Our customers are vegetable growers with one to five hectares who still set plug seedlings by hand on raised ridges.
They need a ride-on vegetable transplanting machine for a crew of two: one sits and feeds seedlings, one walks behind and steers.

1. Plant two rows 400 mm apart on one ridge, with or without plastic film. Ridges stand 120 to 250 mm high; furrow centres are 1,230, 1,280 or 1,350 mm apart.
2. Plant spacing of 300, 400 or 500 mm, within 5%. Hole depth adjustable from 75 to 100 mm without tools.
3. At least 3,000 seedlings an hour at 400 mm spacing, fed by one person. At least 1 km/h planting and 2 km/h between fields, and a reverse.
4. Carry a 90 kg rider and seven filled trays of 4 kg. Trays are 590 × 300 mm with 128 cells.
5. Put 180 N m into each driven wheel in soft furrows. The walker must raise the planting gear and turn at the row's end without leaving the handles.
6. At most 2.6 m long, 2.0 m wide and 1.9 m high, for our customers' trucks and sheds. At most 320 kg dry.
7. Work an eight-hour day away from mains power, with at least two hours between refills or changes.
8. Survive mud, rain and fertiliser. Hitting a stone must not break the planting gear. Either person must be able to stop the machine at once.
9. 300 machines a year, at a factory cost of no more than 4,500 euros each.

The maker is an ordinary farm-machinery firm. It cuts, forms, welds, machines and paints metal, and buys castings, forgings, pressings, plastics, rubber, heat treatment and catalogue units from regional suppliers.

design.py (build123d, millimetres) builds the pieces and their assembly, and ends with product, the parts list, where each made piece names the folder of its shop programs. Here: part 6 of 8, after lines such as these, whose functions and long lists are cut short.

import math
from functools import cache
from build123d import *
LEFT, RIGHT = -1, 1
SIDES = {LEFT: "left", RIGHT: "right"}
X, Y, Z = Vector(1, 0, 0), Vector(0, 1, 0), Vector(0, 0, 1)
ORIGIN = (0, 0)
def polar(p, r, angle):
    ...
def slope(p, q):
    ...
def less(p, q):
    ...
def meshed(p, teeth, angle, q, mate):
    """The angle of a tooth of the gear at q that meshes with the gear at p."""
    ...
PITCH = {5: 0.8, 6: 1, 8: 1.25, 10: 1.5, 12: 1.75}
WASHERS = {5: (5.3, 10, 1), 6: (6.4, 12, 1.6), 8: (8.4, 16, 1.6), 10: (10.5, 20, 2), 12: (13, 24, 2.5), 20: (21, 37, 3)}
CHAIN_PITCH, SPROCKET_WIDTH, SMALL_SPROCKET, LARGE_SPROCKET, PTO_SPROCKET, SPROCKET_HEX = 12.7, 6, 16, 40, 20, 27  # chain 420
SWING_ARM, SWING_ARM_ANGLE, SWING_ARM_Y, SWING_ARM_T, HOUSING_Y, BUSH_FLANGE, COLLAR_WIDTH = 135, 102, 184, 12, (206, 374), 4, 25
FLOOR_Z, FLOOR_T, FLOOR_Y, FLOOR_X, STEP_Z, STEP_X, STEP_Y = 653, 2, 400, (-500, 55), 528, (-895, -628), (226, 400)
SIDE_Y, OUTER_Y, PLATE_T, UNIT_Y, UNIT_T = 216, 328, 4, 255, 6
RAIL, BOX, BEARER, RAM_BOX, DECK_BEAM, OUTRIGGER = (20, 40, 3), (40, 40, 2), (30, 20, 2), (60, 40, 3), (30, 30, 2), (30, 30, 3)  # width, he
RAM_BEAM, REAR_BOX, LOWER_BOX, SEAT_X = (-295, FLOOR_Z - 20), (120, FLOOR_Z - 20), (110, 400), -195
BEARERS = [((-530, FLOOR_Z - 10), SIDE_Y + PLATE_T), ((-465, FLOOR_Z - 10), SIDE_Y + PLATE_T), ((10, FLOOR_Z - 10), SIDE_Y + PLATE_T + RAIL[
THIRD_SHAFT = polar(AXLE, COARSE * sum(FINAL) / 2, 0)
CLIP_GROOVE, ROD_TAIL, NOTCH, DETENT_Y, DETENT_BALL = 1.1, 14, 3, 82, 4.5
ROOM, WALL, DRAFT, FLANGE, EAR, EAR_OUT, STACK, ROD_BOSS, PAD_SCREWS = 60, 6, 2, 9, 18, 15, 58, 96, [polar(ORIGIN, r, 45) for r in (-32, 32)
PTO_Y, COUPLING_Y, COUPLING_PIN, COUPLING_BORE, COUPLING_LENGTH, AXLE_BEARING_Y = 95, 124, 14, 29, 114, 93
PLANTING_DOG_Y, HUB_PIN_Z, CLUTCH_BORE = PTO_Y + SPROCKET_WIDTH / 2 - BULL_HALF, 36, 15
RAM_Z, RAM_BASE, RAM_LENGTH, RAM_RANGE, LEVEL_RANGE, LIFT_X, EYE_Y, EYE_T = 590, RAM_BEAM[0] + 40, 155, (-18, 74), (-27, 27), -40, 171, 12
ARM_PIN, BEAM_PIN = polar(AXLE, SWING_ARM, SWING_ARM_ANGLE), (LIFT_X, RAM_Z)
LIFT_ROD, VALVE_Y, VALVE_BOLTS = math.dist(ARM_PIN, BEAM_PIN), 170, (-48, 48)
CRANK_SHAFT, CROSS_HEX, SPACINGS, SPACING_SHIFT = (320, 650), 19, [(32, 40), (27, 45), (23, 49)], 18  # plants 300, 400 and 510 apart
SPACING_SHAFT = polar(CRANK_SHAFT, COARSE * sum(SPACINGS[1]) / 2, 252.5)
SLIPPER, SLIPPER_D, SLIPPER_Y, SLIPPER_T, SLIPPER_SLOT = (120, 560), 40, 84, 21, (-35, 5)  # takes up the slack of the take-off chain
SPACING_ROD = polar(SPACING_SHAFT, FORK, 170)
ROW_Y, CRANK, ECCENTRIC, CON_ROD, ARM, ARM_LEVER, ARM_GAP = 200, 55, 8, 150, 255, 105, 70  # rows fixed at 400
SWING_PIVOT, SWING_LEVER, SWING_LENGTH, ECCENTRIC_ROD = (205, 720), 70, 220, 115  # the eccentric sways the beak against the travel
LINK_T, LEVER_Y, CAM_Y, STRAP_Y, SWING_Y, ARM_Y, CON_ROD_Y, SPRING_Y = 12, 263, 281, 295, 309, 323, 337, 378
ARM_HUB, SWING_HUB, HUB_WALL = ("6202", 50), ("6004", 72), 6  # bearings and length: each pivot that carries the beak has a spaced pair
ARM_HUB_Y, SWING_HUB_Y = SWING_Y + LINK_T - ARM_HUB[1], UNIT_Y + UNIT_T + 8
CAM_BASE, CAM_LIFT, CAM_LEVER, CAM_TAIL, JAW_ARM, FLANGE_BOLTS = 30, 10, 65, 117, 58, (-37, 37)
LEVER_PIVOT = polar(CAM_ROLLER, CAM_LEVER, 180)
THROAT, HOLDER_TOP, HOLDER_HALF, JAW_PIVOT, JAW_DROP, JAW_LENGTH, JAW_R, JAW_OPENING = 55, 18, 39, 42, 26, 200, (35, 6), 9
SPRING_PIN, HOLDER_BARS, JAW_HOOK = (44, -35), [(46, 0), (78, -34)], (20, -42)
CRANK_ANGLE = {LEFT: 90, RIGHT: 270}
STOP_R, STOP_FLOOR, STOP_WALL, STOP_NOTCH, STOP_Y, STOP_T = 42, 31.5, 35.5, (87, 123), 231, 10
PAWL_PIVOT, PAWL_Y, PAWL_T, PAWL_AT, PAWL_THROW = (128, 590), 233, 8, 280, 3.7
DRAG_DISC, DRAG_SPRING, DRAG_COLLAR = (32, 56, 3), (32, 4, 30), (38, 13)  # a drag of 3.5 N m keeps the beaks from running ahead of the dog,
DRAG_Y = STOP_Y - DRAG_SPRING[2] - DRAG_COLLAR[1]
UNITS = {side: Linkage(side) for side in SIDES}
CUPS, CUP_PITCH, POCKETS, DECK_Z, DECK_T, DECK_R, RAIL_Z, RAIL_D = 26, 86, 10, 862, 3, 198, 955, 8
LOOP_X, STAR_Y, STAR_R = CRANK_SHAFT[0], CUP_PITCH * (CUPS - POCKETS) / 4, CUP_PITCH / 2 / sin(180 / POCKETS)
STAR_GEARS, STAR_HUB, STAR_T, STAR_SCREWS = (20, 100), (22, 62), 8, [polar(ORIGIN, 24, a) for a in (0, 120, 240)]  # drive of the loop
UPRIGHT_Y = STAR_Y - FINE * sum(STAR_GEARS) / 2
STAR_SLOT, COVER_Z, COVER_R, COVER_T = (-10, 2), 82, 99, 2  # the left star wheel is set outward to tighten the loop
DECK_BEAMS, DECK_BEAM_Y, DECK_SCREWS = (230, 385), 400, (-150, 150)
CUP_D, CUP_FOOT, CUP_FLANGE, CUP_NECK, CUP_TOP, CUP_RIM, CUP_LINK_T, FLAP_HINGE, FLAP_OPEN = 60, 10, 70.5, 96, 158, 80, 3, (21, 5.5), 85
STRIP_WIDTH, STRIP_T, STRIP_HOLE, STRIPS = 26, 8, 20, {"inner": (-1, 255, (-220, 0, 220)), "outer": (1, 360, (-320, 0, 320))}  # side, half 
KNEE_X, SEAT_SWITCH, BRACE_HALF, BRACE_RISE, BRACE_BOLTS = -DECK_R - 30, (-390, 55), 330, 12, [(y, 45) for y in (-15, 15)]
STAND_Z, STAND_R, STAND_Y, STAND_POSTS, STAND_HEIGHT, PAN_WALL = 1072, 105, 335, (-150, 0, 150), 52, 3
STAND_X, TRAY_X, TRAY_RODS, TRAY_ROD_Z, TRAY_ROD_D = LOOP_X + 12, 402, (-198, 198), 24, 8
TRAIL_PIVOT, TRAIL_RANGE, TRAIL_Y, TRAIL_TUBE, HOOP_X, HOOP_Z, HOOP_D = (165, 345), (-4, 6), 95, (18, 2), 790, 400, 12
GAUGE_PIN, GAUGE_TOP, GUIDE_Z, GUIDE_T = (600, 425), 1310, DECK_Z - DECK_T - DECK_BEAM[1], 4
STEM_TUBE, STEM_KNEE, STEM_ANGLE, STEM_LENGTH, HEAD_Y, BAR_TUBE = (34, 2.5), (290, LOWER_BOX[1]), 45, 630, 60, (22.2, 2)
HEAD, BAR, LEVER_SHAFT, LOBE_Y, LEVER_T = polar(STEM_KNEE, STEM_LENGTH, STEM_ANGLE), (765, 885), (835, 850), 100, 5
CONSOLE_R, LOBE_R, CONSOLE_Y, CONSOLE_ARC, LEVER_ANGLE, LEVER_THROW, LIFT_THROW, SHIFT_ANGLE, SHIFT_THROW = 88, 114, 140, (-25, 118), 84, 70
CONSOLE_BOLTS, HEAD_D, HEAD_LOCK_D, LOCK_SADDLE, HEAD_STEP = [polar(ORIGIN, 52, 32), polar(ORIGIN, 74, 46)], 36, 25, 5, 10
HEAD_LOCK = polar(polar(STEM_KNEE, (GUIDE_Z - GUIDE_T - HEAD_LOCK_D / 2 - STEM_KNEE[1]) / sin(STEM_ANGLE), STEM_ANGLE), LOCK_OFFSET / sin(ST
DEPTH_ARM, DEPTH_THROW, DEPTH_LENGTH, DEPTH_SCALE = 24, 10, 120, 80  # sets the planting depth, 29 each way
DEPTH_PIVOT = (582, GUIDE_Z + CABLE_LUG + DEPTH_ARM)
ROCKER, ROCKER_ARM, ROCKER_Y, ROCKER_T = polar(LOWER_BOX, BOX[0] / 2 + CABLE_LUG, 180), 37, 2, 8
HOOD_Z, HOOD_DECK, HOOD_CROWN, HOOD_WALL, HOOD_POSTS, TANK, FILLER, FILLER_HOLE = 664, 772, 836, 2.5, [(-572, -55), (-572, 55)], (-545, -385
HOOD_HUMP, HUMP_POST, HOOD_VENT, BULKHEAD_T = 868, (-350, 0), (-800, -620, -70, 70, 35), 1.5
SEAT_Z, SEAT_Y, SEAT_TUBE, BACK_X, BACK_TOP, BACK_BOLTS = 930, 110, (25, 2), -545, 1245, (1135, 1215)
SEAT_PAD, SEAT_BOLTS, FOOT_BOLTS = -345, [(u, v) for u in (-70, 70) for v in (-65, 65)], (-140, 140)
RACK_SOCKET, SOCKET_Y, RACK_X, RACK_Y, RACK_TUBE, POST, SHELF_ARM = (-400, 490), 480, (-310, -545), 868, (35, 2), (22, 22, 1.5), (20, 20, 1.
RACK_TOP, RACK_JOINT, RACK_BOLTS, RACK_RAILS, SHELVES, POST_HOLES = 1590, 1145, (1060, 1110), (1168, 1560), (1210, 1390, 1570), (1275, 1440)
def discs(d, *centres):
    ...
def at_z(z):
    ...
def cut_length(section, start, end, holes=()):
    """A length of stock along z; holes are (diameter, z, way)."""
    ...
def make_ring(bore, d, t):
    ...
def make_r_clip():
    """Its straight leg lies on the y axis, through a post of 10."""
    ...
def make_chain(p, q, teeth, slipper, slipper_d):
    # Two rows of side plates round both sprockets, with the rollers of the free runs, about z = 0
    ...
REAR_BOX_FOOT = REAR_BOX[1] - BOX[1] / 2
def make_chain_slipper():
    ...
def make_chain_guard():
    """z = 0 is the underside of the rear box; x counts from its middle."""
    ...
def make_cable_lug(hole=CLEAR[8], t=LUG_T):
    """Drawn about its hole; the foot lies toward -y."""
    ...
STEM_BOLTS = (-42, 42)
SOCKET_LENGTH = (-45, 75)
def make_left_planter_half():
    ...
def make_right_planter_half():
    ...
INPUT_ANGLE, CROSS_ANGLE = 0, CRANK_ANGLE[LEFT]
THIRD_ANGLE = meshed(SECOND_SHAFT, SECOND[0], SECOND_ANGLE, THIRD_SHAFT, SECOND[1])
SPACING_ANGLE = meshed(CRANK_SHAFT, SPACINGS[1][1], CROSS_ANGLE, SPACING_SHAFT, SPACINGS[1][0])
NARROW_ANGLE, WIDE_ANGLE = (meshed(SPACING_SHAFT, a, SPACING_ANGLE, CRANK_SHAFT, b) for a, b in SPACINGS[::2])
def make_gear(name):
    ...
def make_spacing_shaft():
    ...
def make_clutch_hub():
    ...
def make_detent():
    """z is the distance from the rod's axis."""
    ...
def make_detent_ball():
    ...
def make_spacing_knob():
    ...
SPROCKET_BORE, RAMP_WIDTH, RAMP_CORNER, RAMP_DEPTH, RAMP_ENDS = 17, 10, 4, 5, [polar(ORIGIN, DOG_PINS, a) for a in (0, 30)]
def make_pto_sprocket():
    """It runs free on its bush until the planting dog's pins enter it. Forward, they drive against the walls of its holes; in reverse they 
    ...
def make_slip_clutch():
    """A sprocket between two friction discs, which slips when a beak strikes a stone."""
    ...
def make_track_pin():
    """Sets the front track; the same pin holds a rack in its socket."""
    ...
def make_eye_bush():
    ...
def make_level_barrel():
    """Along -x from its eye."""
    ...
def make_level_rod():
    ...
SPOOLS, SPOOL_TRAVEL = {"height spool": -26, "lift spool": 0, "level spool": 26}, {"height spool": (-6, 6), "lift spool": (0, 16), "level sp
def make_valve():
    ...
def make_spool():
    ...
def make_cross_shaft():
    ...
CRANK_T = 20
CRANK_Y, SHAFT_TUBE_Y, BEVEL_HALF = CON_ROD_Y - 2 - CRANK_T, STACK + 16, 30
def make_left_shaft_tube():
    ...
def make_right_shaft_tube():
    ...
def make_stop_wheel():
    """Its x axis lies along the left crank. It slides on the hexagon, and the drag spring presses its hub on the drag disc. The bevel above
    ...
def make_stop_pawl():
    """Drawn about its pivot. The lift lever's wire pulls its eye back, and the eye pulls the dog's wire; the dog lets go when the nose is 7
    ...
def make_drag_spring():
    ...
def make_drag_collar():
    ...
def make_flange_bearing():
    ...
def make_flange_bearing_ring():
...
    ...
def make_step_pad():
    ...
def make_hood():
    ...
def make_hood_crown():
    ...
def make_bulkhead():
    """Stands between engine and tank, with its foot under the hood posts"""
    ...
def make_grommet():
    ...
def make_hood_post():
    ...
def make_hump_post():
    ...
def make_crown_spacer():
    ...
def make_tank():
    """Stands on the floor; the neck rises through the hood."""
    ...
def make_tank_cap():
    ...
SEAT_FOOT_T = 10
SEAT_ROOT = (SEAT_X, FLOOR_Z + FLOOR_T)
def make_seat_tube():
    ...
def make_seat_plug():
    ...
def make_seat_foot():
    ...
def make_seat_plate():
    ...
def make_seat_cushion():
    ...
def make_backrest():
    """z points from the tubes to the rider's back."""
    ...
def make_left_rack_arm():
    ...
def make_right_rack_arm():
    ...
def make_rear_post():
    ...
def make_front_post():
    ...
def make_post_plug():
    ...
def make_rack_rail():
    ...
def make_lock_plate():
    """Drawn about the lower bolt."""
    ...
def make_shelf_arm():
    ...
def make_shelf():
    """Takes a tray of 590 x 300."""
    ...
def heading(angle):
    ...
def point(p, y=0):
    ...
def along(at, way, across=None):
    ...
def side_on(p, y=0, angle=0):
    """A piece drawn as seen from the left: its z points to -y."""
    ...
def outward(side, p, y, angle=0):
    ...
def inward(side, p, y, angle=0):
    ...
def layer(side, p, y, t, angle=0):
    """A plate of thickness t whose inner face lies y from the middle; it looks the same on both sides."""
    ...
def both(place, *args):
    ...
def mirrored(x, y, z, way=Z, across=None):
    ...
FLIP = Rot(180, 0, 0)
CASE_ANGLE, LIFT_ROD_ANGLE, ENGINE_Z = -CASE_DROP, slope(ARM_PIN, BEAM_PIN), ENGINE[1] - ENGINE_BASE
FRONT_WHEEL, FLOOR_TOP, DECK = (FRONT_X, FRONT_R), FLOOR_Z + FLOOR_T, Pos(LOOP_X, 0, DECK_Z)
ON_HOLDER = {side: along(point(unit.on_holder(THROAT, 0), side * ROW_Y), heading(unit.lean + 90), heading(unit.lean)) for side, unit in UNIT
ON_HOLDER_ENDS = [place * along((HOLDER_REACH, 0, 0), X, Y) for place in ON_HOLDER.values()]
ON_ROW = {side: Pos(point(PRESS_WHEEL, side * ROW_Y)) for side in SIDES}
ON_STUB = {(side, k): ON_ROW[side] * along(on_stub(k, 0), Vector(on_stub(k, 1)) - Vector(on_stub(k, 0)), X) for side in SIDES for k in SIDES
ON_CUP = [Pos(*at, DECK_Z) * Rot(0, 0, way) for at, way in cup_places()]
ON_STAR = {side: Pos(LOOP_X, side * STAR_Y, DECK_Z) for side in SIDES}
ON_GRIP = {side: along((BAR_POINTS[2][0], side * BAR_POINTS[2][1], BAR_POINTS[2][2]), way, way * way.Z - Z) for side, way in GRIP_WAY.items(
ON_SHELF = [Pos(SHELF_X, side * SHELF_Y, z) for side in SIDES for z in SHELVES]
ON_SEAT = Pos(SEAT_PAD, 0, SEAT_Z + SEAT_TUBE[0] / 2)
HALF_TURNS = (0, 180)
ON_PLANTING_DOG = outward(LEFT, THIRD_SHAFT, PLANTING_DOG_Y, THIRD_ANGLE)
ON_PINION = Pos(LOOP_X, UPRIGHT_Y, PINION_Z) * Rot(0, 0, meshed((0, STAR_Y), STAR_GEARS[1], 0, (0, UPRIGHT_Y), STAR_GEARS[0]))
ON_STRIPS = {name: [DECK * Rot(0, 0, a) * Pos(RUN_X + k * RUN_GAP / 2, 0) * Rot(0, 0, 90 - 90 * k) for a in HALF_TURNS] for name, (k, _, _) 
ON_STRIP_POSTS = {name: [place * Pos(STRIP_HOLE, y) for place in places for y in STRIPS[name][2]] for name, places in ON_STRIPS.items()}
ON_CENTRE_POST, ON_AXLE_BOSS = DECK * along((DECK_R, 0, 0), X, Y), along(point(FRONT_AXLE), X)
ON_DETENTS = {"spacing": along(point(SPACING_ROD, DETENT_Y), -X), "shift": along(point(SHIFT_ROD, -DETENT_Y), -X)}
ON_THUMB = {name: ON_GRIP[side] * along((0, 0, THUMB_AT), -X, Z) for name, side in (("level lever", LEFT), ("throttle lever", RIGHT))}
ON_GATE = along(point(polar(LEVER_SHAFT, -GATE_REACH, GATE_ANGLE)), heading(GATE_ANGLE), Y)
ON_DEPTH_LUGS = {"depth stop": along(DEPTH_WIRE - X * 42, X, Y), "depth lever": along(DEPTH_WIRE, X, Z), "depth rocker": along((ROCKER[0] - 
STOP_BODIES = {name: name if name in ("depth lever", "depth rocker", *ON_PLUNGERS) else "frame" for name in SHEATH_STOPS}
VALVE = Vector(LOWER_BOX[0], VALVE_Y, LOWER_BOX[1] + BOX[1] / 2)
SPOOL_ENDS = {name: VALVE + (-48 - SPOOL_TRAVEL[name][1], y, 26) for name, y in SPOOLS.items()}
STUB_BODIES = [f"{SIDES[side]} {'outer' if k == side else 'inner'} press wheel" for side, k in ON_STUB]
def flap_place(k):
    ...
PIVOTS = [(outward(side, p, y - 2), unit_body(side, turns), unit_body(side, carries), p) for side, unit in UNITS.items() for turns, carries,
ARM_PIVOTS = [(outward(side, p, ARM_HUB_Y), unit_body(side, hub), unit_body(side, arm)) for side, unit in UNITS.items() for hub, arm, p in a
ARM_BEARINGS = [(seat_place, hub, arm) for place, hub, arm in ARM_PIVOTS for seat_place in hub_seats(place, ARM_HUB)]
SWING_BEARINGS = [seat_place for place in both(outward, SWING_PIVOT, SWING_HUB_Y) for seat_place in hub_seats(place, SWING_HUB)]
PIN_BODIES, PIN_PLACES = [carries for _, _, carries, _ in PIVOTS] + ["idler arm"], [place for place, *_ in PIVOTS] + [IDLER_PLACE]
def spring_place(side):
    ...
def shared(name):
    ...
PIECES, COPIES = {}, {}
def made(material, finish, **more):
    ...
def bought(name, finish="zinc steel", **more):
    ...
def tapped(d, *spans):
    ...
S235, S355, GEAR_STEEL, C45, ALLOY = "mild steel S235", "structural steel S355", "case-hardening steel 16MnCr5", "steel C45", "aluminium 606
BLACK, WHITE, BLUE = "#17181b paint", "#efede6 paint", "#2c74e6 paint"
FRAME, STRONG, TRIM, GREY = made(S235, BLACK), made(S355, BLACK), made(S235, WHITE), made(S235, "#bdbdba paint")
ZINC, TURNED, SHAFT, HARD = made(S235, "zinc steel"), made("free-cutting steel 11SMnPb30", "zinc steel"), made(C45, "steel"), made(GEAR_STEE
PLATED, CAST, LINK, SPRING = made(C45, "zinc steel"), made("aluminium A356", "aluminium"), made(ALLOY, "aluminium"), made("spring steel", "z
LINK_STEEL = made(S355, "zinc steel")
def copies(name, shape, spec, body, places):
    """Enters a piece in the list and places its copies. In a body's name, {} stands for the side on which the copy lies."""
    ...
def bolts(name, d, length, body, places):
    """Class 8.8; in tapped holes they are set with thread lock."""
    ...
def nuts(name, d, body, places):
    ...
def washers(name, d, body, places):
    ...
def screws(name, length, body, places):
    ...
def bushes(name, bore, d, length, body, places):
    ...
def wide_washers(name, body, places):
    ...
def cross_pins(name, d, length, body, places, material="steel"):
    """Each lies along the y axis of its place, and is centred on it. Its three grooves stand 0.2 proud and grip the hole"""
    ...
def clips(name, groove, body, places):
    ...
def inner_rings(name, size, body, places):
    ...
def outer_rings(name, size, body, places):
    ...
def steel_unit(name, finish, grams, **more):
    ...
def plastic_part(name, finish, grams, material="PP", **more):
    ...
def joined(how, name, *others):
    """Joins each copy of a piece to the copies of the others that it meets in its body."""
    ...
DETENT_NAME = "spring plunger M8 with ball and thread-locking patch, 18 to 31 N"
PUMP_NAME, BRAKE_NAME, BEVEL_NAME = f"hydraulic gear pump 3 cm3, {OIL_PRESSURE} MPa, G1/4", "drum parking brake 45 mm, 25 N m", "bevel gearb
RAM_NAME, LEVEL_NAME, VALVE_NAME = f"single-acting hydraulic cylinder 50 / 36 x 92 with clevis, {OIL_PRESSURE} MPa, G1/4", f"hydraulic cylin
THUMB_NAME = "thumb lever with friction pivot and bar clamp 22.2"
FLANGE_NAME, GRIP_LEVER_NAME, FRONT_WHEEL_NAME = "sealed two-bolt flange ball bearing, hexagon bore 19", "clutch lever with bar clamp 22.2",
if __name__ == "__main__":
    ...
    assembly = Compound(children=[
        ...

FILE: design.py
        *copies("Level barrel", make_level_barrel(), steel_unit(LEVEL_NAME, BLACK, 1400), "level barrel", [outward(RIGHT, BEAM_PIN, EYE_Y + 0.1 + EYE_T / 2, LIFT_ROD_ANGLE)]),  # Level barrel
        *copies("Level rod", make_level_rod(), steel_unit(LEVEL_NAME, "chrome", 700), "level", [outward(RIGHT, ARM_PIN, EYE_Y + 0.1 + EYE_T / 2, LIFT_ROD_ANGLE)]),  # Level rod
        *copies("Eye bush", make_eye_bush(), TURNED, ["{} case"] * 2 + ["lift"] * 2, [*both(inward, ARM_PIN, SWING_ARM_Y), *both(outward, BEAM_PIN, EYE_Y - 0.2)]),  # Eye bush
        *washers("Eye washer", 12, ["{} case"] * 2 + ["lift"] * 2, [*both(inward, ARM_PIN, SWING_ARM_Y - EYE_T - 1), *both(outward, BEAM_PIN, EYE_Y + EYE_T + 0.8)]),  # Eye washer
        *bolts("Beam eye bolt", 12, 35, "lift", both(outward, BEAM_PIN, EYE_Y + EYE_T + 3.3)),  # Beam eye bolt
        *copies("Valve", make_valve(), steel_unit(VALVE_NAME, "aluminium", 1200), "frame", [Pos(VALVE)]),  # Valve
        *copies("Spool", make_spool(), steel_unit(VALVE_NAME, "chrome", 40), list(SPOOLS), [along(end + X * 70, -X, Y) for end in SPOOL_ENDS.values()]),  # Spool
        *bolts("Valve bolt", 6, 60, "frame", [Pos(VALVE + (0, y, 8)) for y in VALVE_BOLTS]),  # Valve bolt

        *copies("Take-off sprocket", make_pto_sprocket(), HARD, "take-off sprocket", [outward(LEFT, THIRD_SHAFT, PTO_Y - SPROCKET_WIDTH / 2, THIRD_ANGLE)]),  # Take-off sprocket
        *bushes("Sprocket bush", 15, SPROCKET_BORE, 10, "take-off sprocket", [inward(LEFT, THIRD_SHAFT, PTO_Y + SPROCKET_WIDTH / 2)]),  # Sprocket bush
        *copies("Clutch hub", make_clutch_hub(), SHAFT, "third shaft", [ON_PLANTING_DOG]),  # Clutch hub
        *cross_pins("Clutch hub pin", 5, 22, "third shaft", [ON_PLANTING_DOG * at_z(HUB_PIN_Z)]),  # Clutch hub pin
        *copies("Slip clutch", make_slip_clutch(), steel_unit("friction torque limiter with sprocket 420, 20 teeth, bore 15, set to 15 N m", "blackened steel", 480), "spacing shaft", [outward(LEFT, SPACING_SHAFT, PTO_Y, SPACING_ANGLE)]),  # Slip clutch
        *copies("Take-off chain", make_chain(ORIGIN, less(SPACING_SHAFT, THIRD_SHAFT), (PTO_SPROCKET, PTO_SPROCKET), less(SLIPPER, THIRD_SHAFT), SLIPPER_D), steel_unit("roller chain 420, 136 links", "blackened steel", 950), "frame", [side_on(THIRD_SHAFT, -PTO_Y)]),  # Take-off chain
        *copies("Chain slipper", make_chain_slipper(), made("acetal (POM)", "black plastic"), "frame", [outward(LEFT, SLIPPER, SLIPPER_Y)]),  # Chain slipper
        *washers("Washer M8", 8, *shared("Washer M8")),  # Washer M8
        *bolts("Slipper bolt", 8, 45, "frame", [outward(LEFT, SLIPPER, SLIPPER_Y + SLIPPER_T + WASHERS[8][2])]),  # Slipper bolt
        *copies("Chain guard", make_chain_guard(), FRAME, "frame", [Pos(REAR_BOX[0], 0, REAR_BOX_FOOT)]),  # Chain guard
        *copies("Left planter half", make_left_planter_half(), CAST, "frame", [outward(LEFT, CRANK_SHAFT, 0)]),  # Left planter half
        *copies("Right planter half", make_right_planter_half(), CAST, "frame", [outward(RIGHT, CRANK_SHAFT, 0)]),  # Right planter half
        *outer_rings("Cross bearing outer ring", "hex", "frame", both(outward, CRANK_SHAFT, STACK + 1)),  # Cross bearing outer ring
        *inner_rings("Cross bearing inner ring", "hex", "crank", both(outward, CRANK_SHAFT, STACK + 1, CROSS_ANGLE)),  # Cross bearing inner ring
        *copies("Spacing shaft", make_spacing_shaft(), SHAFT, "spacing shaft", [outward(RIGHT, SPACING_SHAFT, 0, SPACING_ANGLE)]),  # Spacing shaft
        *copies("Spacing cluster", make_gear("spacing cluster"), HARD, "spacing cluster", [outward(RIGHT, SPACING_SHAFT, 0, SPACING_ANGLE)]),  # Spacing cluster
        *copies("Narrow spacing gear", make_gear("narrow spacing gear"), HARD, "crank", [outward(RIGHT, CRANK_SHAFT, 0, NARROW_ANGLE)]),  # Narrow spacing gear
        *copies("Middle spacing gear", make_gear("middle spacing gear"), HARD, "crank", [outward(RIGHT, CRANK_SHAFT, 0, CROSS_ANGLE)]),  # Middle spacing gear
        *copies("Wide spacing gear", make_gear("wide spacing gear"), HARD, "crank", [outward(RIGHT, CRANK_SHAFT, 0, WIDE_ANGLE)]),  # Wide spacing gear
        *copies("Detent", make_detent(), steel_unit(DETENT_NAME, "blackened steel", 4, threads=[{"male": True, "d": 8, "pitch": PITCH[8], "from": [0, 0, 5.6], "to": [0, 0, 21.6]}]), "frame", list(ON_DETENTS.values())),  # Detent
        *copies("Detent ball", make_detent_ball(), steel_unit(DETENT_NAME, "steel", 0.4), [f"{name} detent" for name in ON_DETENTS], list(ON_DETENTS.values())),  # Detent ball
        *copies("Spacing knob", make_spacing_knob(), plastic_part("push-on knob 30, bore 10", "black plastic", 12, "PA6"), "spacing rod", [outward(RIGHT, SPACING_ROD, ROD_BOSS + SPACING_SHIFT + ROD_TAIL - 11)]),  # Spacing knob
        *copies("Cross shaft", make_cross_shaft(), PLATED, "crank", [side_on(CRANK_SHAFT, 0, CROSS_ANGLE)]),  # Cross shaft
        *copies("Left shaft tube", make_left_shaft_tube(), made("aluminium 6063-T6", "aluminium"), "frame", [outward(LEFT, CRANK_SHAFT, SHAFT_TUBE_Y)]),  # Left shaft tube
        *copies("Right shaft tube", make_right_shaft_tube(), made("aluminium 6063-T6", "aluminium"), "frame", [outward(RIGHT, CRANK_SHAFT, SHAFT_TUBE_Y)]),  # Right shaft tube
        *copies("Flange bearing", make_flange_bearing(), steel_unit(FLANGE_NAME, "zinc steel", 220), "frame", both(outward, CRANK_SHAFT, UNIT_Y + UNIT_T)),  # Flange bearing
        *copies("Flange bearing ring", make_flange_bearing_ring(), steel_unit(FLANGE_NAME, "steel", 50), "crank", both(outward, CRANK_SHAFT, UNIT_Y + UNIT_T, CROSS_ANGLE)),  # Flange bearing ring
        *copies("Stop wheel", make_stop_wheel(), HARD, "crank", [outward(LEFT, CRANK_SHAFT, STOP_Y, CROSS_ANGLE)]),  # Stop wheel
        *copies("Stop pawl", make_stop_pawl(), LINK_STEEL, "stop pawl", [layer(LEFT, PAWL_PIVOT, PAWL_Y, PAWL_T)]),  # Stop pawl
        *copies("Drag disc", make_ring(*DRAG_DISC), plastic_part("friction lining disc 56 x 32 x 3", "#4a4038 plastic", 9, "phenolic laminate"), "frame", [inward(LEFT, CRANK_SHAFT, UNIT_Y)]),  # Drag disc
        *copies("Drag spring", make_drag_spring(), SPRING, "crank", [inward(LEFT, CRANK_SHAFT, STOP_Y)]),  # Drag spring
        *copies("Drag collar", make_drag_collar(), steel_unit("clamp collar 38 x 13, hexagon bore 19", "zinc steel", 80), "crank", [outward(LEFT, CRANK_SHAFT, DRAG_Y, CROSS_ANGLE)]),  # Drag collar
        *copies("Bevel box", make_bevel_box(), steel_unit(BEVEL_NAME, "aluminium", 1500, threads=tapped(8, *(((u, UNIT_Y - UPRIGHT_Y, 0), (u, UNIT_Y - UPRIGHT_Y - 18, 0)) for u in FLANGE_BOLTS))), "frame", [Pos(point(CRANK_SHAFT, UPRIGHT_Y))]),  # Bevel box
        *copies("Bevel input", make_bevel_input(), steel_unit(BEVEL_NAME, "steel", 170), "crank", [side_on(CRANK_SHAFT, UPRIGHT_Y, CROSS_ANGLE)]),  # Bevel input
        *copies("Bevel output", make_bevel_output(), steel_unit(BEVEL_NAME, "steel", 320), "upright shaft", [Pos(point(CRANK_SHAFT, UPRIGHT_Y)) * Rot(0, 0, meshed((0, STAR_Y), STAR_GEARS[1], 0, (0, UPRIGHT_Y), STAR_GEARS[0]))]),  # Bevel output

        *copies("Jaw cam", make_jaw_cam(), HARD, "crank", [layer(side, CRANK_SHAFT, CAM_Y, CAM_T, CRANK_ANGLE[side]) for side in SIDES]),  # Jaw cam
        *copies("Eccentric", make_eccentric(), TURNED, "crank", [outward(side, unit.eccentric, CAM_Y + CAM_T, CRANK_ANGLE[side]) for side, unit in UNITS.items()]),  # Eccentric
        *outer_rings("Eccentric bearing outer ring", "6809", "{} eccentric rod", [outward(side, unit.eccentric, STRAP_Y + 5) for side, unit in UNITS.items()]),  # Eccentric bearing outer ring
        *inner_rings("Eccentric bearing inner ring", "6809", "crank", [outward(side, unit.eccentric, STRAP_Y + 5) for side, unit in UNITS.items()]),  # Eccentric bearing inner ring
        *copies("Crank", make_crank(), LINK, "crank", [outward(side, CRANK_SHAFT, CRANK_Y, CRANK_ANGLE[side]) for side in SIDES]),  # Crank
        *cross_pins("Crank pin", 6, 40, "crank", both(outward, CRANK_SHAFT, CRANK_Y + CRANK_T / 2, CROSS_ANGLE)),  # Crank pin
        *copies("Cam lever", make_cam_lever(), LINK, "{} cam lever", both(outward, LEVER_PIVOT, LEVER_Y)),  # Cam lever
        *copies("Eccentric rod", make_eccentric_rod(), LINK, "{} eccentric rod", [outward(side, unit.eccentric, STRAP_Y, slope(unit.eccentric, unit.rocker)) for side, unit in UNITS.items()]),  # Eccentric rod
        *copies("Swing link", make_swing_link(), LINK_STEEL, "{} swing link", [outward(side, SWING_PIVOT, SWING_Y, unit.swing) for side, unit in UNITS.items()]),  # Swing link
        *copies("Con rod", make_con_rod(), LINK, "{} con rod", [outward(side, unit.crank, CON_ROD_Y, slope(unit.crank, unit.lifter)) for side, unit in UNITS.items()]),  # Con rod
        *copies("Upper arm", make_upper_arm(), LINK_STEEL, "{} upper arm", [outward(side, unit.upper, ARM_Y, unit.lift) for side, unit in UNITS.items()]),  # Upper arm
        *copies("Lower arm", make_lower_arm(), LINK_STEEL, "{} lower arm", [outward(side, unit.lower, ARM_Y, unit.lift) for side, unit in UNITS.items()]),  # Lower arm
        *copies("Link pin", make_link_pin(), PLATED, *shared("Link pin")),  # Link pin
        *copies("Swing stud", make_swing_stud(), PLATED, "frame", both(outward, SWING_PIVOT, UNIT_Y + UNIT_T)),  # Swing stud
        *bolts("Swing stud bolt", 12, 25, "frame", both(inward, SWING_PIVOT, UNIT_Y)),  # Swing stud bolt
        *copies("Swing hub", make_link_hub(SWING_HUB), LINK_STEEL, "{} swing link", both(outward, SWING_PIVOT, SWING_HUB_Y)),  # Swing hub
        # Swing bearing: 6004-2RS, sealed on both sides.
        *outer_rings("Swing bearing outer ring", SWING_HUB[0], "{} swing link", SWING_BEARINGS),  # Swing bearing outer ring
        *inner_rings("Swing bearing inner ring", SWING_HUB[0], "frame", SWING_BEARINGS),  # Swing bearing inner ring
        *copies("Swing spacer", make_swing_spacer(), made(S235, "steel"), "frame", both(outward, SWING_PIVOT, SWING_HUB_Y)),  # Swing spacer
        *copies("Arm hub", make_link_hub(ARM_HUB), LINK_STEEL, [hub for _, hub, _ in ARM_PIVOTS], [place for place, *_ in ARM_PIVOTS]),  # Arm hub
        *copies("Arm pin", make_arm_pin(), LINK_STEEL, [arm for *_, arm in ARM_PIVOTS], [place for place, *_ in ARM_PIVOTS]),  # Arm pin
        # Arm bearing: 6202-2RS, sealed on both sides.
        *outer_rings("Arm bearing outer ring", ARM_HUB[0], [hub for _, hub, _ in ARM_BEARINGS], [place for place, *_ in ARM_BEARINGS]),  # Arm bearing outer ring
        *inner_rings("Arm bearing inner ring", ARM_HUB[0], [arm for *_, arm in ARM_BEARINGS], [place for place, *_ in ARM_BEARINGS]),  # Arm bearing inner ring
        # Link bearing: 6001-2RS, sealed on both sides.
        *outer_rings("Link bearing outer ring", "6001", [turns for _, turns, _, _ in PIVOTS] + ["idler roller"], [place * at_z(PIN_COLLAR) for place in PIN_PLACES]),  # Link bearing outer ring
        *inner_rings("Link bearing inner ring", "6001", PIN_BODIES, [place * at_z(PIN_COLLAR) for place in PIN_PLACES]),  # Link bearing inner ring
        *clips("Link clip", 8, *shared("Link clip")),  # Link clip
        *copies("Holder plate", make_holder_plate(), ZINC, "{} holder", [layer(side, unit.holder, HOLDER_PLATE_Y, 8, unit.lean) for side, unit in UNITS.items()]),  # Holder plate
        *copies("Holder bar", make_holder_bar(), ZINC, "{} holder", [outward(side, unit.on_holder(*p), ROW_Y + HOLDER_HALF + HOLDER_T) for side, unit in UNITS.items() for p in HOLDER_BARS]),  # Holder bar
        *copies("Spring pin", make_spring_pin(), TURNED, "{} holder", [outward(side, unit.on_holder(*SPRING_PIN), HOLDER_PLATE_Y) for side, unit in UNITS.items()]),  # Spring pin
        *copies("Spring anchor", make_spring_pin(), {**TURNED, "folder": "spring_pin"}, "frame", both(outward, SPRING_ANCHOR, HOLDER_PLATE_Y)),  # Spring anchor
        *copies("Holder", make_holder(), ZINC, "{} holder", list(ON_HOLDER.values())),  # Holder
        *copies("Holder cheek", make_holder_cheek(), ZINC, "{} holder", [place * along((0, -HOLDER_HALF, 0), -Y, X) for place in ON_HOLDER.values()]),  # Holder cheek
        *copies("Holder end", make_holder_end(), ZINC, "{} holder", ON_HOLDER_ENDS),  # Holder end
        *copies("Funnel", make_funnel(), made("HDPE", "#e9eaec plastic"), "{} holder", [place * at_z(HOLDER_TOP) for place in ON_HOLDER.values()]),  # Funnel
        *copies("Jaw pin", make_jaw_pin(), TURNED, "{} holder", [outward(side, unit.on_holder(THROAT + k * JAW_PIVOT, -ARM_GAP), ROW_Y) for side, unit in UNITS.items() for k in SIDES]),  # Jaw pin
        *copies("Jaw yoke", make_jaw_yoke(), made("stainless steel 304", "stainless steel"), ["{} front jaw", "{} rear jaw"] * 2, [place * Rot(0, 0, a) * Pos(-JAW_PIVOT, 0, -ARM_GAP) for place in ON_HOLDER.values() for a in HALF_TURNS]),  # Jaw yoke
        *copies("Jaw saddle", make_jaw_saddle(), made("stainless steel 304", "stainless steel"), ["{} front jaw", "{} rear jaw"] * 2, [place * Rot(0, 0, a) * Pos(-JAW_PIVOT, 0, -ARM_GAP - YOKE_DEPTH) for place in ON_HOLDER.values() for a in HALF_TURNS]),  # Jaw saddle
        *copies("Jaw", make_jaw(), made("stainless steel 304", "stainless steel"), ["{} front jaw", "{} rear jaw"] * 2, [place * Rot(0, 0, a) * at_z(-ARM_GAP - JAW_DROP) for place in ON_HOLDER.values() for a in HALF_TURNS]),  # Jaw
        *copies("Jaw spring", make_jaw_spring(), SPRING, "{} front jaw", [place * along((JAW_HOOK[0] - JAW_PIVOT, k * JAW_SPRING_Y, JAW_HOOK[1] - ARM_GAP), X) for place in ON_HOLDER.values() for k in SIDES]),  # Jaw spring
        *copies("Near balance spring", make_near_balance_spring(), SPRING, "frame", [spring_place(LEFT)]),  # Near balance spring
        *copies("Far balance spring", make_far_balance_spring(), SPRING, "frame", [spring_place(RIGHT)]),  # Far balance spring

        *copies("Deck", make_deck(), TRIM, "frame", [DECK]),  # Deck
        *copies("Guard rail", make_guard_rail(), TRIM, "frame", [Pos(LOOP_X, 0, RAIL_Z) * Rot(0, 0, a) for a in HALF_TURNS]),  # Guard rail
        *copies("Guard post", make_guard_post(), TRIM, "frame", [DECK * along((-DECK_R, 0, 0), -X, -Y), *(DECK * Rot(0, 0, a) * along((0, STAR_Y + DECK_R, 0), Y, -X) for a in HALF_TURNS)]),  # Guard post
        *copies("Centre post", make_centre_post(), TRIM, "frame", [ON_CENTRE_POST]),  # Centre post
        *copies("Brace plate", make_brace_plate(), TRIM, "frame", [ON_CENTRE_POST * at_z(3)]),  # Brace plate
        *copies("Guard brace", make_guard_brace(), TRIM, "frame", [along((LOOP_X + DECK_R + 3 - RAIL_D / 2, 0, RAIL_Z + BRACE_RISE + RAIL_D / 2), Y)]),  # Guard brace
        *copies("Strip post", make_strip_post(), TRIM, "frame", ON_STRIP_POSTS["inner"]),  # Strip post
        *copies("Outer strip post", make_outer_strip_post(), LINK, "frame", ON_STRIP_POSTS["outer"]),  # Outer strip post
        *copies("Inner strip", make_cup_strip("inner"), made("acetal (POM)", "white plastic"), "frame", [place * at_z(CUP_FLANGE - STRIP_T) for place in ON_STRIPS["inner"]]),  # Inner strip
        *copies("Outer strip", make_cup_strip("outer"), made("acetal (POM)", "white plastic"), "frame", [place * at_z(CUP_FLANGE - STRIP_T) for place in ON_STRIPS["outer"]]),  # Outer strip
        *bolts("Strip screw", 5, 16, *shared("Strip screw")),  # Strip screw
        *copies("Knee guard", make_knee_guard(), TRIM, "frame", [DECK]),  # Knee guard
        *copies("Star stud", make_star_stud(), PLATED, "frame", list(ON_STAR.values())),  # Star stud

        *washers("Star stud washer", 10, "frame", [place * at_z(-DECK_T) * FLIP for place in ON_STAR.values()]),  # Star stud washer
        *bolts("Star stud bolt", 10, 20, "frame", [place * at_z(-DECK_T - WASHERS[10][2]) * FLIP for place in ON_STAR.values()]),  # Star stud bolt
        *copies("Star hub", make_star_hub(), LINK, "{} star", [place * at_z(STAR_HUB[0]) for place in ON_STAR.values()]),  # Star hub
        # Star bearing: 6202-2RS, sealed on both sides.
        *outer_rings("Star bearing outer ring", "6202", "{} star", [place * end for place in ON_STAR.values() for end in (at_z(STAR_HUB[0] + 11) * FLIP, at_z(STAR_HUB[1] - 11))]),  # Star bearing outer ring
        *inner_rings("Star bearing inner ring", "6202", "frame", [place * end for place in ON_STAR.values() for end in (at_z(STAR_HUB[0] + 11) * FLIP, at_z(STAR_HUB[1] - 11))]),  # Star bearing inner ring
        *copies("Star wheel", make_star_wheel(), made("acetal (POM)", "white plastic"), "{} star", [place * at_z(STAR_HUB[1]) for place in ON_STAR.values()]),  # Star wheel
        *copies("Star gear", make_star_gear(), PLATED, "right star", [ON_STAR[RIGHT] * at_z(STAR_HUB[0] - 10)]),  # Star gear
        *bolts("Bolt M5x20", 5, 20, *shared("Bolt M5x20")),  # Bolt M5x20
        *copies("Star pinion", make_star_pinion(), made(GEAR_STEEL, "zinc steel"), "upright shaft", [ON_PINION]),  # Star pinion
        *copies("Cup limiter", make_cup_limiter(), steel_unit("ball torque limiter with one seat a turn, bore 15, set to 4 N m", "blackened steel", 220), "upright shaft", [ON_PINION]),  # Cup limiter
        *cross_pins("Pinion pin", 5, 28, "upright shaft", [ON_PINION * at_z(PINION_PIN)]),  # Pinion pin
        *copies("Loop cover", make_loop_cover(), made("aluminium 5052-H32", "aluminium"), "frame", [DECK * at_z(COVER_Z)]),  # Loop cover
        *copies("Blue cup", make_cup(), made("PP", "#8fd3e2 plastic", folder="cup"), [f"cup {k}" for k in range(0, CUPS, 2)], ON_CUP[::2]),  # Blue cup
        *copies("White cup", make_cup(), made("PP", "#e6e9e4 plastic", folder="cup"), [f"cup {k}" for k in range(1, CUPS, 2)], ON_CUP[1::2]),  # White cup
        *copies("Cup link", make_cup_link(), made("acetal (POM)", "white plastic"), [f"cup {k}" for k in range(CUPS)], [place * at_z(CUP_LINKS[k % 2]) for k, place in enumerate(ON_CUP)]),  # Cup link
        *copies("Cup top", make_cup_top(), made("PP", "#d5e8ea plastic"), [f"cup {k}" for k in range(CUPS)], ON_CUP),  # Cup top
        *copies("Tail flap", make_tail_flap(), made("stainless steel 304", "stainless steel"), [f"flap {k}" for k in range(0, CUPS, 2)], [flap_place(k) for k in range(0, CUPS, 2)]),  # Tail flap
        *copies("Ear flap", make_ear_flap(), made("stainless steel 304", "stainless steel"), [f"flap {k}" for k in range(1, CUPS, 2)], [flap_place(k) for k in range(1, CUPS, 2)]),  # Ear flap
        *cross_pins("Flap pin", FLAP_PIN, 28, [f"cup {k}" for k in range(CUPS)], [place * Pos(FLAP_HINGE[0], 0, FLAP_HINGE[1]) for place in ON_CUP], "stainless steel 303"),  # Flap pin
        *copies("Stand post", make_stand_post(), LINK, "frame", [DECK * Pos(0, y) for y in STAND_POSTS]),  # Stand post
        *copies("Tray stand", make_tray_stand(), made("ASA", "#2f6fdc plastic"), "frame", [Pos(STAND_X, 0, STAND_Z)]),  # Tray stand
        *copies("Tray rod", make_tray_rod(), made(S235, BLUE), "frame", [along((STAND_X, y, STAND_Z + TRAY_ROD_Z), X) for y in TRAY_RODS]),  # Tray rod
        *copies("Seedling tray", make_seedling_tray(), plastic_part("plug tray 590 x 300, 128 cells", "black plastic", 160, "PS", prop=True), "frame", [Pos(TRAY_X, 0, STAND_Z + TRAY_ROD_Z + TRAY_ROD_D / 2)]),  # Seedling tray

        *copies("Trail shaft", make_trail_shaft(), TURNED, "frame", [side_on(TRAIL_PIVOT)]),  # Trail shaft
        *clips("Trail clip", 9, *shared("Trail clip")),  # Trail clip
        *copies("Trail hub", make_trail_hub(), FRAME, "{} press arm", both(outward, TRAIL_PIVOT, SENSOR_HALF + 0.5)),  # Trail hub
        *copies("Trail arm", make_trail_arm(), FRAME, "{} press arm", mirrored(TRAIL_PIVOT[0], TRAIL_Y, TRAIL_PIVOT[1])),  # Trail arm
        *copies("Press hoop", make_press_hoop(), FRAME, "{} press arm", list(ON_ROW.values())),  # Press hoop
        *copies("Scraper", make_scraper(), FRAME, "{} press arm", [place * Rot(0, 0, -k * 70) for (_, k), place in ON_STUB.items()]),  # Scraper
        *copies("Press wheel", make_press_wheel(), plastic_part("wheel 170 x 38, bore 12", "white plastic", 120), STUB_BODIES, list(ON_STUB.values())),  # Press wheel
        *copies("Press tyre", make_press_tyre(), plastic_part("wheel 170 x 38, bore 12", "black rubber", 330, "rubber NR"), STUB_BODIES, list(ON_STUB.values())),  # Press tyre
        *copies("Wheel cap", make_push_cap(HOOP_D), steel_unit("push-on axle cap 12", "zinc steel", 5), "{} press arm", [place * at_z(-PRESS_HUB - 0.4) * FLIP for place in ON_STUB.values()]),  # Wheel cap
        *copies("Weight seat", make_weight_seat(), FRAME, "{} press arm", mirrored(HOOP_X, ROW_Y, HOOP_Z + HOOP_D / 2)),  # Weight seat
        *copies("Weight post", make_weight_post(), FRAME, "{} press arm", mirrored(HOOP_X, ROW_Y, HOOP_Z + HOOP_D / 2)),  # Weight post
        *copies("Weight", make_weight(), FRAME, "{} press arm", mirrored(HOOP_X, ROW_Y, HOOP_Z + HOOP_D / 2 + 4)),  # Weight
        *copies("Weight pin", make_r_clip(), bought("R-clip 2.8 for a post of 10", material="spring steel"), "{} press arm", mirrored(HOOP_X, ROW_Y, HOOP_Z + HOOP_D / 2 + 100)),  # Weight pin
        *copies("Gauge lug", make_gauge_lug(), FRAME, "{} press arm", both(layer, GAUGE_PIN, TRAIL_Y - PLATE_T / 2, PLATE_T)),  # Gauge lug
        *copies("Gauge rod", make_gauge_rod(), ZINC, "{} gauge rod", [Pos(point(GAUGE_PIN, side * GAUGE_Y)) * Rot(0, 0, 180 * (side == LEFT)) for side in SIDES]),  # Gauge rod
        *copies("Gauge collar", make_ring(6, 14, 8), steel_unit("clamp collar 6", "zinc steel", 8), *shared("Gauge collar")),  # Gauge collar
        *copies("Gauge tip", make_gauge_tip(), plastic_part("soft push-on end cap 6 x 30", "#f2a21c rubber", 1, "TPE"), "{} gauge rod", mirrored(GAUGE_PIN[0], GAUGE_Y, GAUGE_TOP)),  # Gauge tip
        *copies("Sensor hub", make_sensor_hub(), TRIM, "ridge sensor", [side_on(TRAIL_PIVOT)]),  # Sensor hub
        *copies("Sensor skid", make_sensor_skid(), TRIM, "ridge sensor", [Pos(point(TRAIL_PIVOT))]),  # Sensor skid
        *copies("Sensor finger", make_sensor_finger(), TRIM, "ridge sensor", [side_on(TRAIL_PIVOT, PLATE_T / 2)]),  # Sensor finger
        *copies("Depth rocker", make_depth_rocker(), TRIM, "depth rocker", [side_on(ROCKER, -ROCKER_Y, 90)]),  # Depth rocker

        *copies("Stem", make_stem(), TRIM, "frame", [Pos(point(STEM_ROOT))]),  # Stem
        *copies("Stem flange", make_stem_flange(), TRIM, "frame", [along(point(STEM_ROOT), X, Y)]),  # Stem flange
        *bolts("Stem bolt", 10, 65, "frame", [along(point(STEM_ROOT, y) + X * 8, X) for y in STEM_BOLTS]),  # Stem bolt
        *copies("Stem stay", make_stem_stay(), TRIM, "frame", [Pos(DECK_BEAMS[1], 0, GUIDE_Z - GUIDE_T)]),  # Stem stay
        *bolts("Stay bolt", 6, 45, "frame", mirrored(DECK_BEAMS[1], 18, DECK_Z)),  # Stay bolt
        *copies("Depth quadrant", make_depth_quadrant(), TRIM, "frame", [side_on(DEPTH_PIVOT, LEVER_T + PLATE_T, 90)]),  # Depth quadrant
        *copies("Depth lever", make_depth_lever(), TRIM, "depth lever", [side_on(DEPTH_PIVOT, LEVER_T, 90)]),  # Depth lever
        *copies("Depth lug", make_cable_lug(), {**TRIM, "folder": "cable_lug"}, [STOP_BODIES[name] for name in ON_DEPTH_LUGS], list(ON_DEPTH_LUGS.values())),  # Depth lug
        *copies("Depth knob", make_lever_knob(), plastic_part("push-on lever knob 12 x 5, black", "black plastic", 15, "PVC"), "depth lever", [Pos(point(polar(DEPTH_PIVOT, DEPTH_LENGTH - 20, 90), LEVER_T / 2))]),  # Depth knob
        *copies("Stem head", make_stem_head(), TRIM, "frame", [side_on(HEAD)]),  # Stem head
        *copies("Head lock", make_head_lock(), TRIM, "frame", [side_on(HEAD_LOCK, 0, STEM_ANGLE)]),  # Head lock
        *copies("Head pin", make_head_pin(), TURNED, "frame", [side_on(HEAD_LOCK)]),  # Head pin
        *copies("Bar cheek", make_bar_cheek(), TRIM, "frame", both(layer, HEAD, HEAD_Y, PLATE_T)),  # Bar cheek
        *copies("Cable gate", make_cable_gate(), TRIM, "frame", [ON_GATE]),  # Cable gate
        *copies("Handlebar", make_handlebar(), made(S355, WHITE), "frame", [Pos(point(BAR))]),  # Handlebar
        *copies("Head rod", cut_length(discs(10), -160, 0), bought("ROD M10x160"), "frame", [side_on(HEAD, -80)]),  # Head rod
        *copies("Star knob", make_star_knob(), plastic_part("star knob M10", "black plastic", 40, "PA6-GF30", threads=tapped(10, ((0, 0, 0), (0, 0, 20)))), "frame", both(outward, HEAD, HEAD_Y + PLATE_T)),  # Star knob
        *copies("Console", make_console(), made("ASA", "#b9c0cb plastic"), "frame", [Pos(point(LEVER_SHAFT))]),  # Console
        *washers("Console washer", 5, "frame", [Pos(point(LEVER_SHAFT)) * outward(side, p, rib_face(math.hypot(*p) + 3, 1)) for side in SIDES for p in CONSOLE_BOLTS]),  # Console washer
        *copies("Lever rod", cut_length(discs(10), -240, 0), bought("ROD M10x240"), "frame", [side_on(LEVER_SHAFT, -120)]),  # Lever rod
        *copies("Outer spacer", make_outer_spacer(), TRIM, "frame", both(outward, LEVER_SHAFT, HEAD_Y + PLATE_T)),  # Outer spacer
        *copies("Inner spacer", make_inner_spacer(), ZINC, "frame", both(inward, LEVER_SHAFT, HEAD_Y)),  # Inner spacer
        *copies("Wave washer", make_ring(10.5, 20, 0.5), bought("DIN137 M10"), "frame", [*both(outward, LEVER_SHAFT, LOBE_Y + LEVER_T / 2 + 0.05), *both(outward, LEVER_SHAFT, LEVER_T / 2 + 0.05), side_on(DEPTH_PIVOT, -0.05)]),  # Wave washer
        *copies("Clutch lever", make_clutch_lever(), ZINC, "clutch lever", [layer(LEFT, LEVER_SHAFT, LOBE_Y - LEVER_T / 2, LEVER_T, LEVER_ANGLE)]),  # Clutch lever
        *copies("Clutch pin", make_clutch_pin(), ZINC, *shared("Clutch pin")),  # Clutch pin
        *copies("Lift lever", make_lift_lever(), ZINC, "lift lever", [layer(RIGHT, LEVER_SHAFT, LOBE_Y - LEVER_T / 2, LEVER_T, LEVER_ANGLE)]),  # Lift lever
        *copies("Shift lever", make_shift_lever(), ZINC, "shift lever", [side_on(LEVER_SHAFT, LEVER_T / 2, SHIFT_ANGLE)]),  # Shift lever
        *copies("Orange knob", make_lever_knob(), plastic_part("push-on lever knob 12 x 5, orange", "#ea5326 plastic", 15, "PVC"), "clutch lever", [along(point(polar(LEVER_SHAFT, LEVER_LENGTH - 20, LEVER_ANGLE), -LOBE_Y), heading(LEVER_ANGLE), heading(LEVER_ANGLE - 90))]),  # Orange knob
        *copies("Green knob", make_lever_knob(), plastic_part("push-on lever knob 12 x 5, green", "#2fb55c plastic", 15, "PVC"), "lift lever", [along(point(polar(LEVER_SHAFT, LEVER_LENGTH - 20, LEVER_ANGLE), LOBE_Y), heading(LEVER_ANGLE), heading(LEVER_ANGLE - 90))]),  # Green knob
        *copies("Shift knob", make_lever_knob(True), plastic_part("push-on shift knob 12 x 5", "#6d6b6a plastic", 25, "PVC"), "shift lever", [side_on(LEVER_SHAFT, 0, SHIFT_ANGLE) * along((*polar(SHIFT_CRANK, 16, 0), 0), X, Y)]),  # Shift knob
        *copies("Console switch", make_stop_switch(3), plastic_part("latching engine stop switch, snap-in 16", "#c0281e plastic", 20, "PA6"), "frame", [along(point(polar(LEVER_SHAFT, CONSOLE_R + 1, SWITCH_ANGLE)), heading(SWITCH_ANGLE))]),  # Console switch
        *copies("Choke knob", make_choke_knob(), plastic_part("choke knob with guide, snap-in 10", "black plastic", 8, "PA6"), "frame", [along(point(polar(LEVER_SHAFT, CONSOLE_R + 1, SWITCH_ANGLE), -CHOKE_Y), heading(SWITCH_ANGLE))]),  # Choke knob
        *copies("Seat switch", make_stop_switch(FLOOR_T), plastic_part("latching engine stop switch, snap-in 16", "#c0281e plastic", 20, "PA6"), "frame", [DECK * along((KNEE_X, *SEAT_SWITCH), -X)]),  # Seat switch
        *copies("Grip", make_grip(), plastic_part("handle grip 22.2 x 135", "#2b2b2d rubber", 60, "rubber EPDM"), "frame", list(ON_GRIP.values())),  # Grip
        *copies("Grip bracket", make_grip_bracket(), steel_unit(GRIP_LEVER_NAME, WHITE, 70), "frame", list(ON_GRIP.values())),  # Grip bracket
        *copies("Grip lever", make_grip_lever(), steel_unit(GRIP_LEVER_NAME, BLACK, 80), "{} grip lever", list(ON_GRIP.values())),  # Grip lever
        *copies("Thumb bracket", make_thumb_bracket(), steel_unit(THUMB_NAME, BLACK, 70), "frame", list(ON_THUMB.values())),  # Thumb bracket
        *copies("Thumb lever", make_thumb_lever(), steel_unit(THUMB_NAME, BLACK, 25), list(ON_THUMB), list(ON_THUMB.values())),  # Thumb lever

        *copies("Floor", make_floor(), TRIM, "frame", [at_z(FLOOR_Z)]),  # Floor
        *copies("Step", make_step(), TRIM, "frame", mirrored(0, sum(STEP_Y) / 2, STEP_Z)),  # Step
        *copies("Step cheek", make_step_cheek(), TRIM, "frame", [side_on((0, STEP_Z), side * sum(STEP_Y) / 2 + k * STEP_HALF + FLOOR_T * (k > 0)) for side in SIDES for k in SIDES]),  # Step cheek
        *copies("Step pad", make_step_pad(), made("rubber EPDM", "#4a4744 rubber"), "frame", mirrored(sum(STEP_X) / 2, sum(STEP_Y) / 2 - 12, STEP_Z + FLOOR_T)),  # Step pad
        *copies("Tank", make_tank(), plastic_part("fuel tank 2.5 l with tap", "#d8d5c8 plastic", 500, "HDPE", threads=tapped(6, *(((*p, 0), (*p, 13)) for p in TANK_BOLTS))), "frame", [at_z(FLOOR_TOP)]),  # Tank
        *copies("Tank cap", make_tank_cap(), plastic_part("vented fuel cap 40", "black plastic", 35, "PA6"), "frame", [Pos(FILLER, 0, HOOD_CROWN + FLOOR_T + 14)]),  # Tank cap
        *copies("Bulkhead", make_bulkhead(), ZINC, "frame", [at_z(FLOOR_TOP)]),  # Bulkhead
        *copies("Grommet", make_grommet(), bought("grommet 9 x 18 x 1.5 NBR", "black rubber", material="rubber NBR"), "frame", [along((BULKHEAD_X, *FUEL_HOSE[1:]), X)]),  # Grommet
        *copies("Hood post", make_hood_post(), LINK, "frame", [Pos(*p, FLOOR_TOP + BULKHEAD_T) for p in HOOD_POSTS]),  # Hood post
        *copies("Hump post", make_hump_post(), LINK, "frame", [Pos(*HUMP_POST, FLOOR_TOP)]),  # Hump post
        *copies("Hood", make_hood(), made("ASA", "#f3f2ee plastic"), "frame", [Pos()]),  # Hood
        *copies("Crown spacer", make_crown_spacer(), made("aluminium 6063-T6", "aluminium"), "frame", [Pos(*p, HOOD_DECK) for p in HOOD_POSTS]),  # Crown spacer
        *copies("Hood crown", make_hood_crown(), made("ASA", "#3f76dc plastic"), "frame", [Pos()]),  # Hood crown
        *washers("Hood washer", 6, *shared("Hood washer")),  # Hood washer
        *bolts("Hood bolt", 6, 80, "frame", [Pos(*p, HOOD_CROWN + WASHERS[6][2]) for p in HOOD_POSTS]),  # Hood bolt
        *copies("Seat foot", make_seat_foot(), made(S355, WHITE), "frame", [Pos(point(SEAT_ROOT))]),  # Seat foot
        *copies("Seat tube", make_seat_tube(), made(S355, WHITE), "frame", mirrored(SEAT_X, SEAT_Y, FLOOR_TOP)),  # Seat tube
        *copies("Seat plug", make_seat_plug(), plastic_part("ribbed tube plug 25", "black rubber", 4, "TPE"), "frame", mirrored(BACK_X, SEAT_Y, BACK_TOP)),  # Seat plug
        *copies("Seat plate", make_seat_plate(), TRIM, "frame", [ON_SEAT]),  # Seat plate
        *copies("Seat cushion", make_seat_cushion(), plastic_part("seat cushion 300 x 380 on a steel pan", "#4d4f56 plastic", 1500, "PVC", threads=tapped(8, *(((*p, 0), (*p, 16)) for p in SEAT_BOLTS))), "frame", [ON_SEAT * at_z(2.5)]),  # Seat cushion
        *copies("Backrest", make_backrest(), plastic_part("backrest pad 350 x 155", "#aeb1b8 plastic", 600, "PVC", threads=tapped(6, *(((u * SEAT_Y, v * 40, 0), (u * SEAT_Y, v * 40, 14)) for u in SIDES for v in SIDES))), "frame", [along((BACK_X + SEAT_TUBE[0] / 2, 0, sum(BACK_BOLTS) / 2), X, Y)]),  # Backrest
        *bolts("Backrest bolt", 6, 35, "frame", [place for z in BACK_BOLTS for place in mirrored(BACK_X - SEAT_TUBE[0] / 2, SEAT_Y, z, -X)]),  # Backrest bolt
        *bolts("Seat bolt", 8, 30, "frame", [Pos(SEAT_X, y, FLOOR_TOP + SEAT_FOOT_T) for y in FOOT_BOLTS]),  # Seat bolt

        *copies("Left rack arm", make_left_rack_arm(), GREY, "frame", [Pos(RACK_SOCKET[0], -SOCKET_Y, RACK_SOCKET[1] + SOCKET_LENGTH[0])]),  # Left rack arm
        *copies("Right rack arm", make_right_rack_arm(), GREY, "frame", [Pos(RACK_SOCKET[0], SOCKET_Y, RACK_SOCKET[1] + SOCKET_LENGTH[0])]),  # Right rack arm
        *copies("Socket pin", make_track_pin(), {**TURNED, "folder": "track_pin"}, "frame", mirrored(RACK_SOCKET[0] + BOX[0] / 2, SOCKET_Y, RACK_SOCKET[1] + 45, X)),  # Socket pin
        *copies("Rear post", make_rear_post(), GREY, "frame", mirrored(RACK_X[0], RACK_Y, RACK_TOP)),  # Rear post
        *copies("Front post", make_front_post(), GREY, "frame", mirrored(RACK_X[1], RACK_Y, RACK_TOP)),  # Front post
        *copies("Post plug", make_post_plug(), plastic_part("ribbed tube plug 22 x 22", "#bdbdba rubber", 4, "TPE"), "frame", [place for x in RACK_X for place in mirrored(x, RACK_Y, RACK_TOP)]),  # Post plug
        *copies("Rack rail", make_rack_rail(), GREY, "frame", [outward(side, (sum(RACK_X) / 2, z), RACK_Y + POST[0] / 2) for side in SIDES for z in RACK_RAILS]),  # Rack rail
        *copies("Lock plate", make_lock_plate(), GREY, "frame", both(layer, (RACK_X[0], RACK_BOLTS[0]), RACK_Y + RACK_TUBE[0] / 2, 3)),  # Lock plate
        *bolts("Rack bolt", 8, 50, "frame", [outward(side, (RACK_X[0], z), RACK_Y + RACK_TUBE[0] / 2 + 3) for side in SIDES for z in RACK_BOLTS]),  # Rack bolt
        *copies("Shelf arm", make_shelf_arm(), GREY, "frame", [inward(side, (x, z - SHELF_ARM[1] / 2), RACK_Y - POST[0] / 2) for side in SIDES for z in SHELVES for x in RACK_X]),  # Shelf arm
        *copies("Shelf", make_shelf(), made("ASA", "#f6f5f2 plastic"), "frame", ON_SHELF),  # Shelf

        *nuts("Lock nut M5", 5, *shared("Lock nut M5")),  # Lock nut M5
        *nuts("Lock nut M6", 6, *shared("Lock nut M6")),  # Lock nut M6
        *nuts("Lock nut M8", 8, *shared("Lock nut M8")),  # Lock nut M8
        *nuts("Lock nut M10", 10, *shared("Lock nut M10")),  # Lock nut M10
        *bolts("Bolt M6x12", 6, 12, *shared("Bolt M6x12")),  # Bolt M6x12
        *bolts("Bolt M6x16", 6, 16, *shared("Bolt M6x16")),  # Bolt M6x16
        *bolts("Bolt M8x16", 8, 16, *shared("Bolt M8x16")),  # Bolt M8x16
        *screws("Tapping screw", 13, *shared("Tapping screw")),  # Tapping screw
        *wide_washers("Wide washer", *shared("Wide washer")),  # Wide washer
        *clips("Small clip", 6, *shared("Small clip")),  # Small clip
        *clips("Pin clip", 12, *shared("Pin clip")),  # Pin clip
    ])

    bodies = {}
    for copy, c in COPIES.items():
        bodies.setdefault(c["body"], []).append(copy)

    # Welds are MAG fillets, and TIG on the stainless jaws and the thin shells; paint and zinc come after them.
    joins = [
        *joined("weld", "Side plate", "Front tie", "Bolster", "Ram beam", "Engine bed", "Swing housing", "Outrigger", "Bearer"),
        *joined("weld", "Outer plate", "Front tie", "Ram beam", "Swing housing", "Outrigger"),
        *([f"Outer plate-{k}", f"Bearer-{len(BEARERS) * k}", "weld"] for k in (1, 2)),
        *joined("weld", "Tie sleeve", "Front tie"),
        *joined("weld", "Front axle", "Axle strap", "Axle boss"),
        *joined("weld", "Slide lug", "Ram beam", "Rear box"),
        *joined("weld", "Slide sleeve", "Lift beam"),
        *joined("weld", "Rail", "Ram beam", "Rear box", "Seat bearer", "Bearer", "Floor bearer"),
        *joined("weld", "Strut", "Outrigger", "Side plate", "Lower box"),
        *joined("weld", "Sill", "Ram beam", "Bearer"),
        *joined("weld", "Unit plate", "Rear box", "Lower box", "Deck beam", "Toe wing"),
        *joined("weld", "Rear box", "Planter lug", "Slipper lug", "Toe guard"),
        *joined("weld", "Cable lug", "Lower box", "Unit plate"),
        *joined("weld", "Guide lug", "Anchor lug", "Lower box", "Unit plate"),
        *joined("weld", "Ram beam", "Rear lug", "Ram plate"),
        *joined("weld", "Engine bed", "Front lug", "Anchor lug"),
        *joined("weld", "Deck beam", "Spring lug", "Stay sleeve", "Apron"),
        *joined("weld", "Seat sleeve", "Seat bearer"),
        *joined("weld", "Lower box", "Stem sleeve", "Valve sleeve"),
        *joined("weld", "Fork", "Shift rod", "Clutch rod", "Spacing rod", "Planting rod"),
        *joined("weld", "Rack socket", "Outrigger"),
        *joined("weld", "Idler hub", "Idler arm", "Stop pawl"),
        *joined("weld", "Horn pin", "Idler arm"),
        *joined("weld", "Belt keeper", "Belt guard"),
        *joined("weld", "Swing sleeve", "Swing arm", "Sleeve end", "Sleeve web"),
        *joined("weld", "Case shell", "Case boss", "Hub boss", "Case doubler"),
        *joined("weld", "Case doubler", "Case boss"),
        *joined("weld", "Axle tube", "Case boss"),
        *joined("weld", "Spoke", "Wheel hub", "Rim", "Spoke gusset"),
        *joined("weld", "Leg socket", "Front arm"),
        *joined("weld", "Leg stop", "Front leg"),
        *joined("weld", "Swing hub", "Swing link"),
        *joined("weld", "Arm hub", "Swing link", "Holder plate"),
        *joined("weld", "Arm pin", "Upper arm", "Lower arm"),
        *joined("weld", "Holder bar", "Holder plate"),
        *joined("weld", "Holder cheek", "Holder"),
        *joined("weld", "Holder end", "Holder", "Holder cheek"),
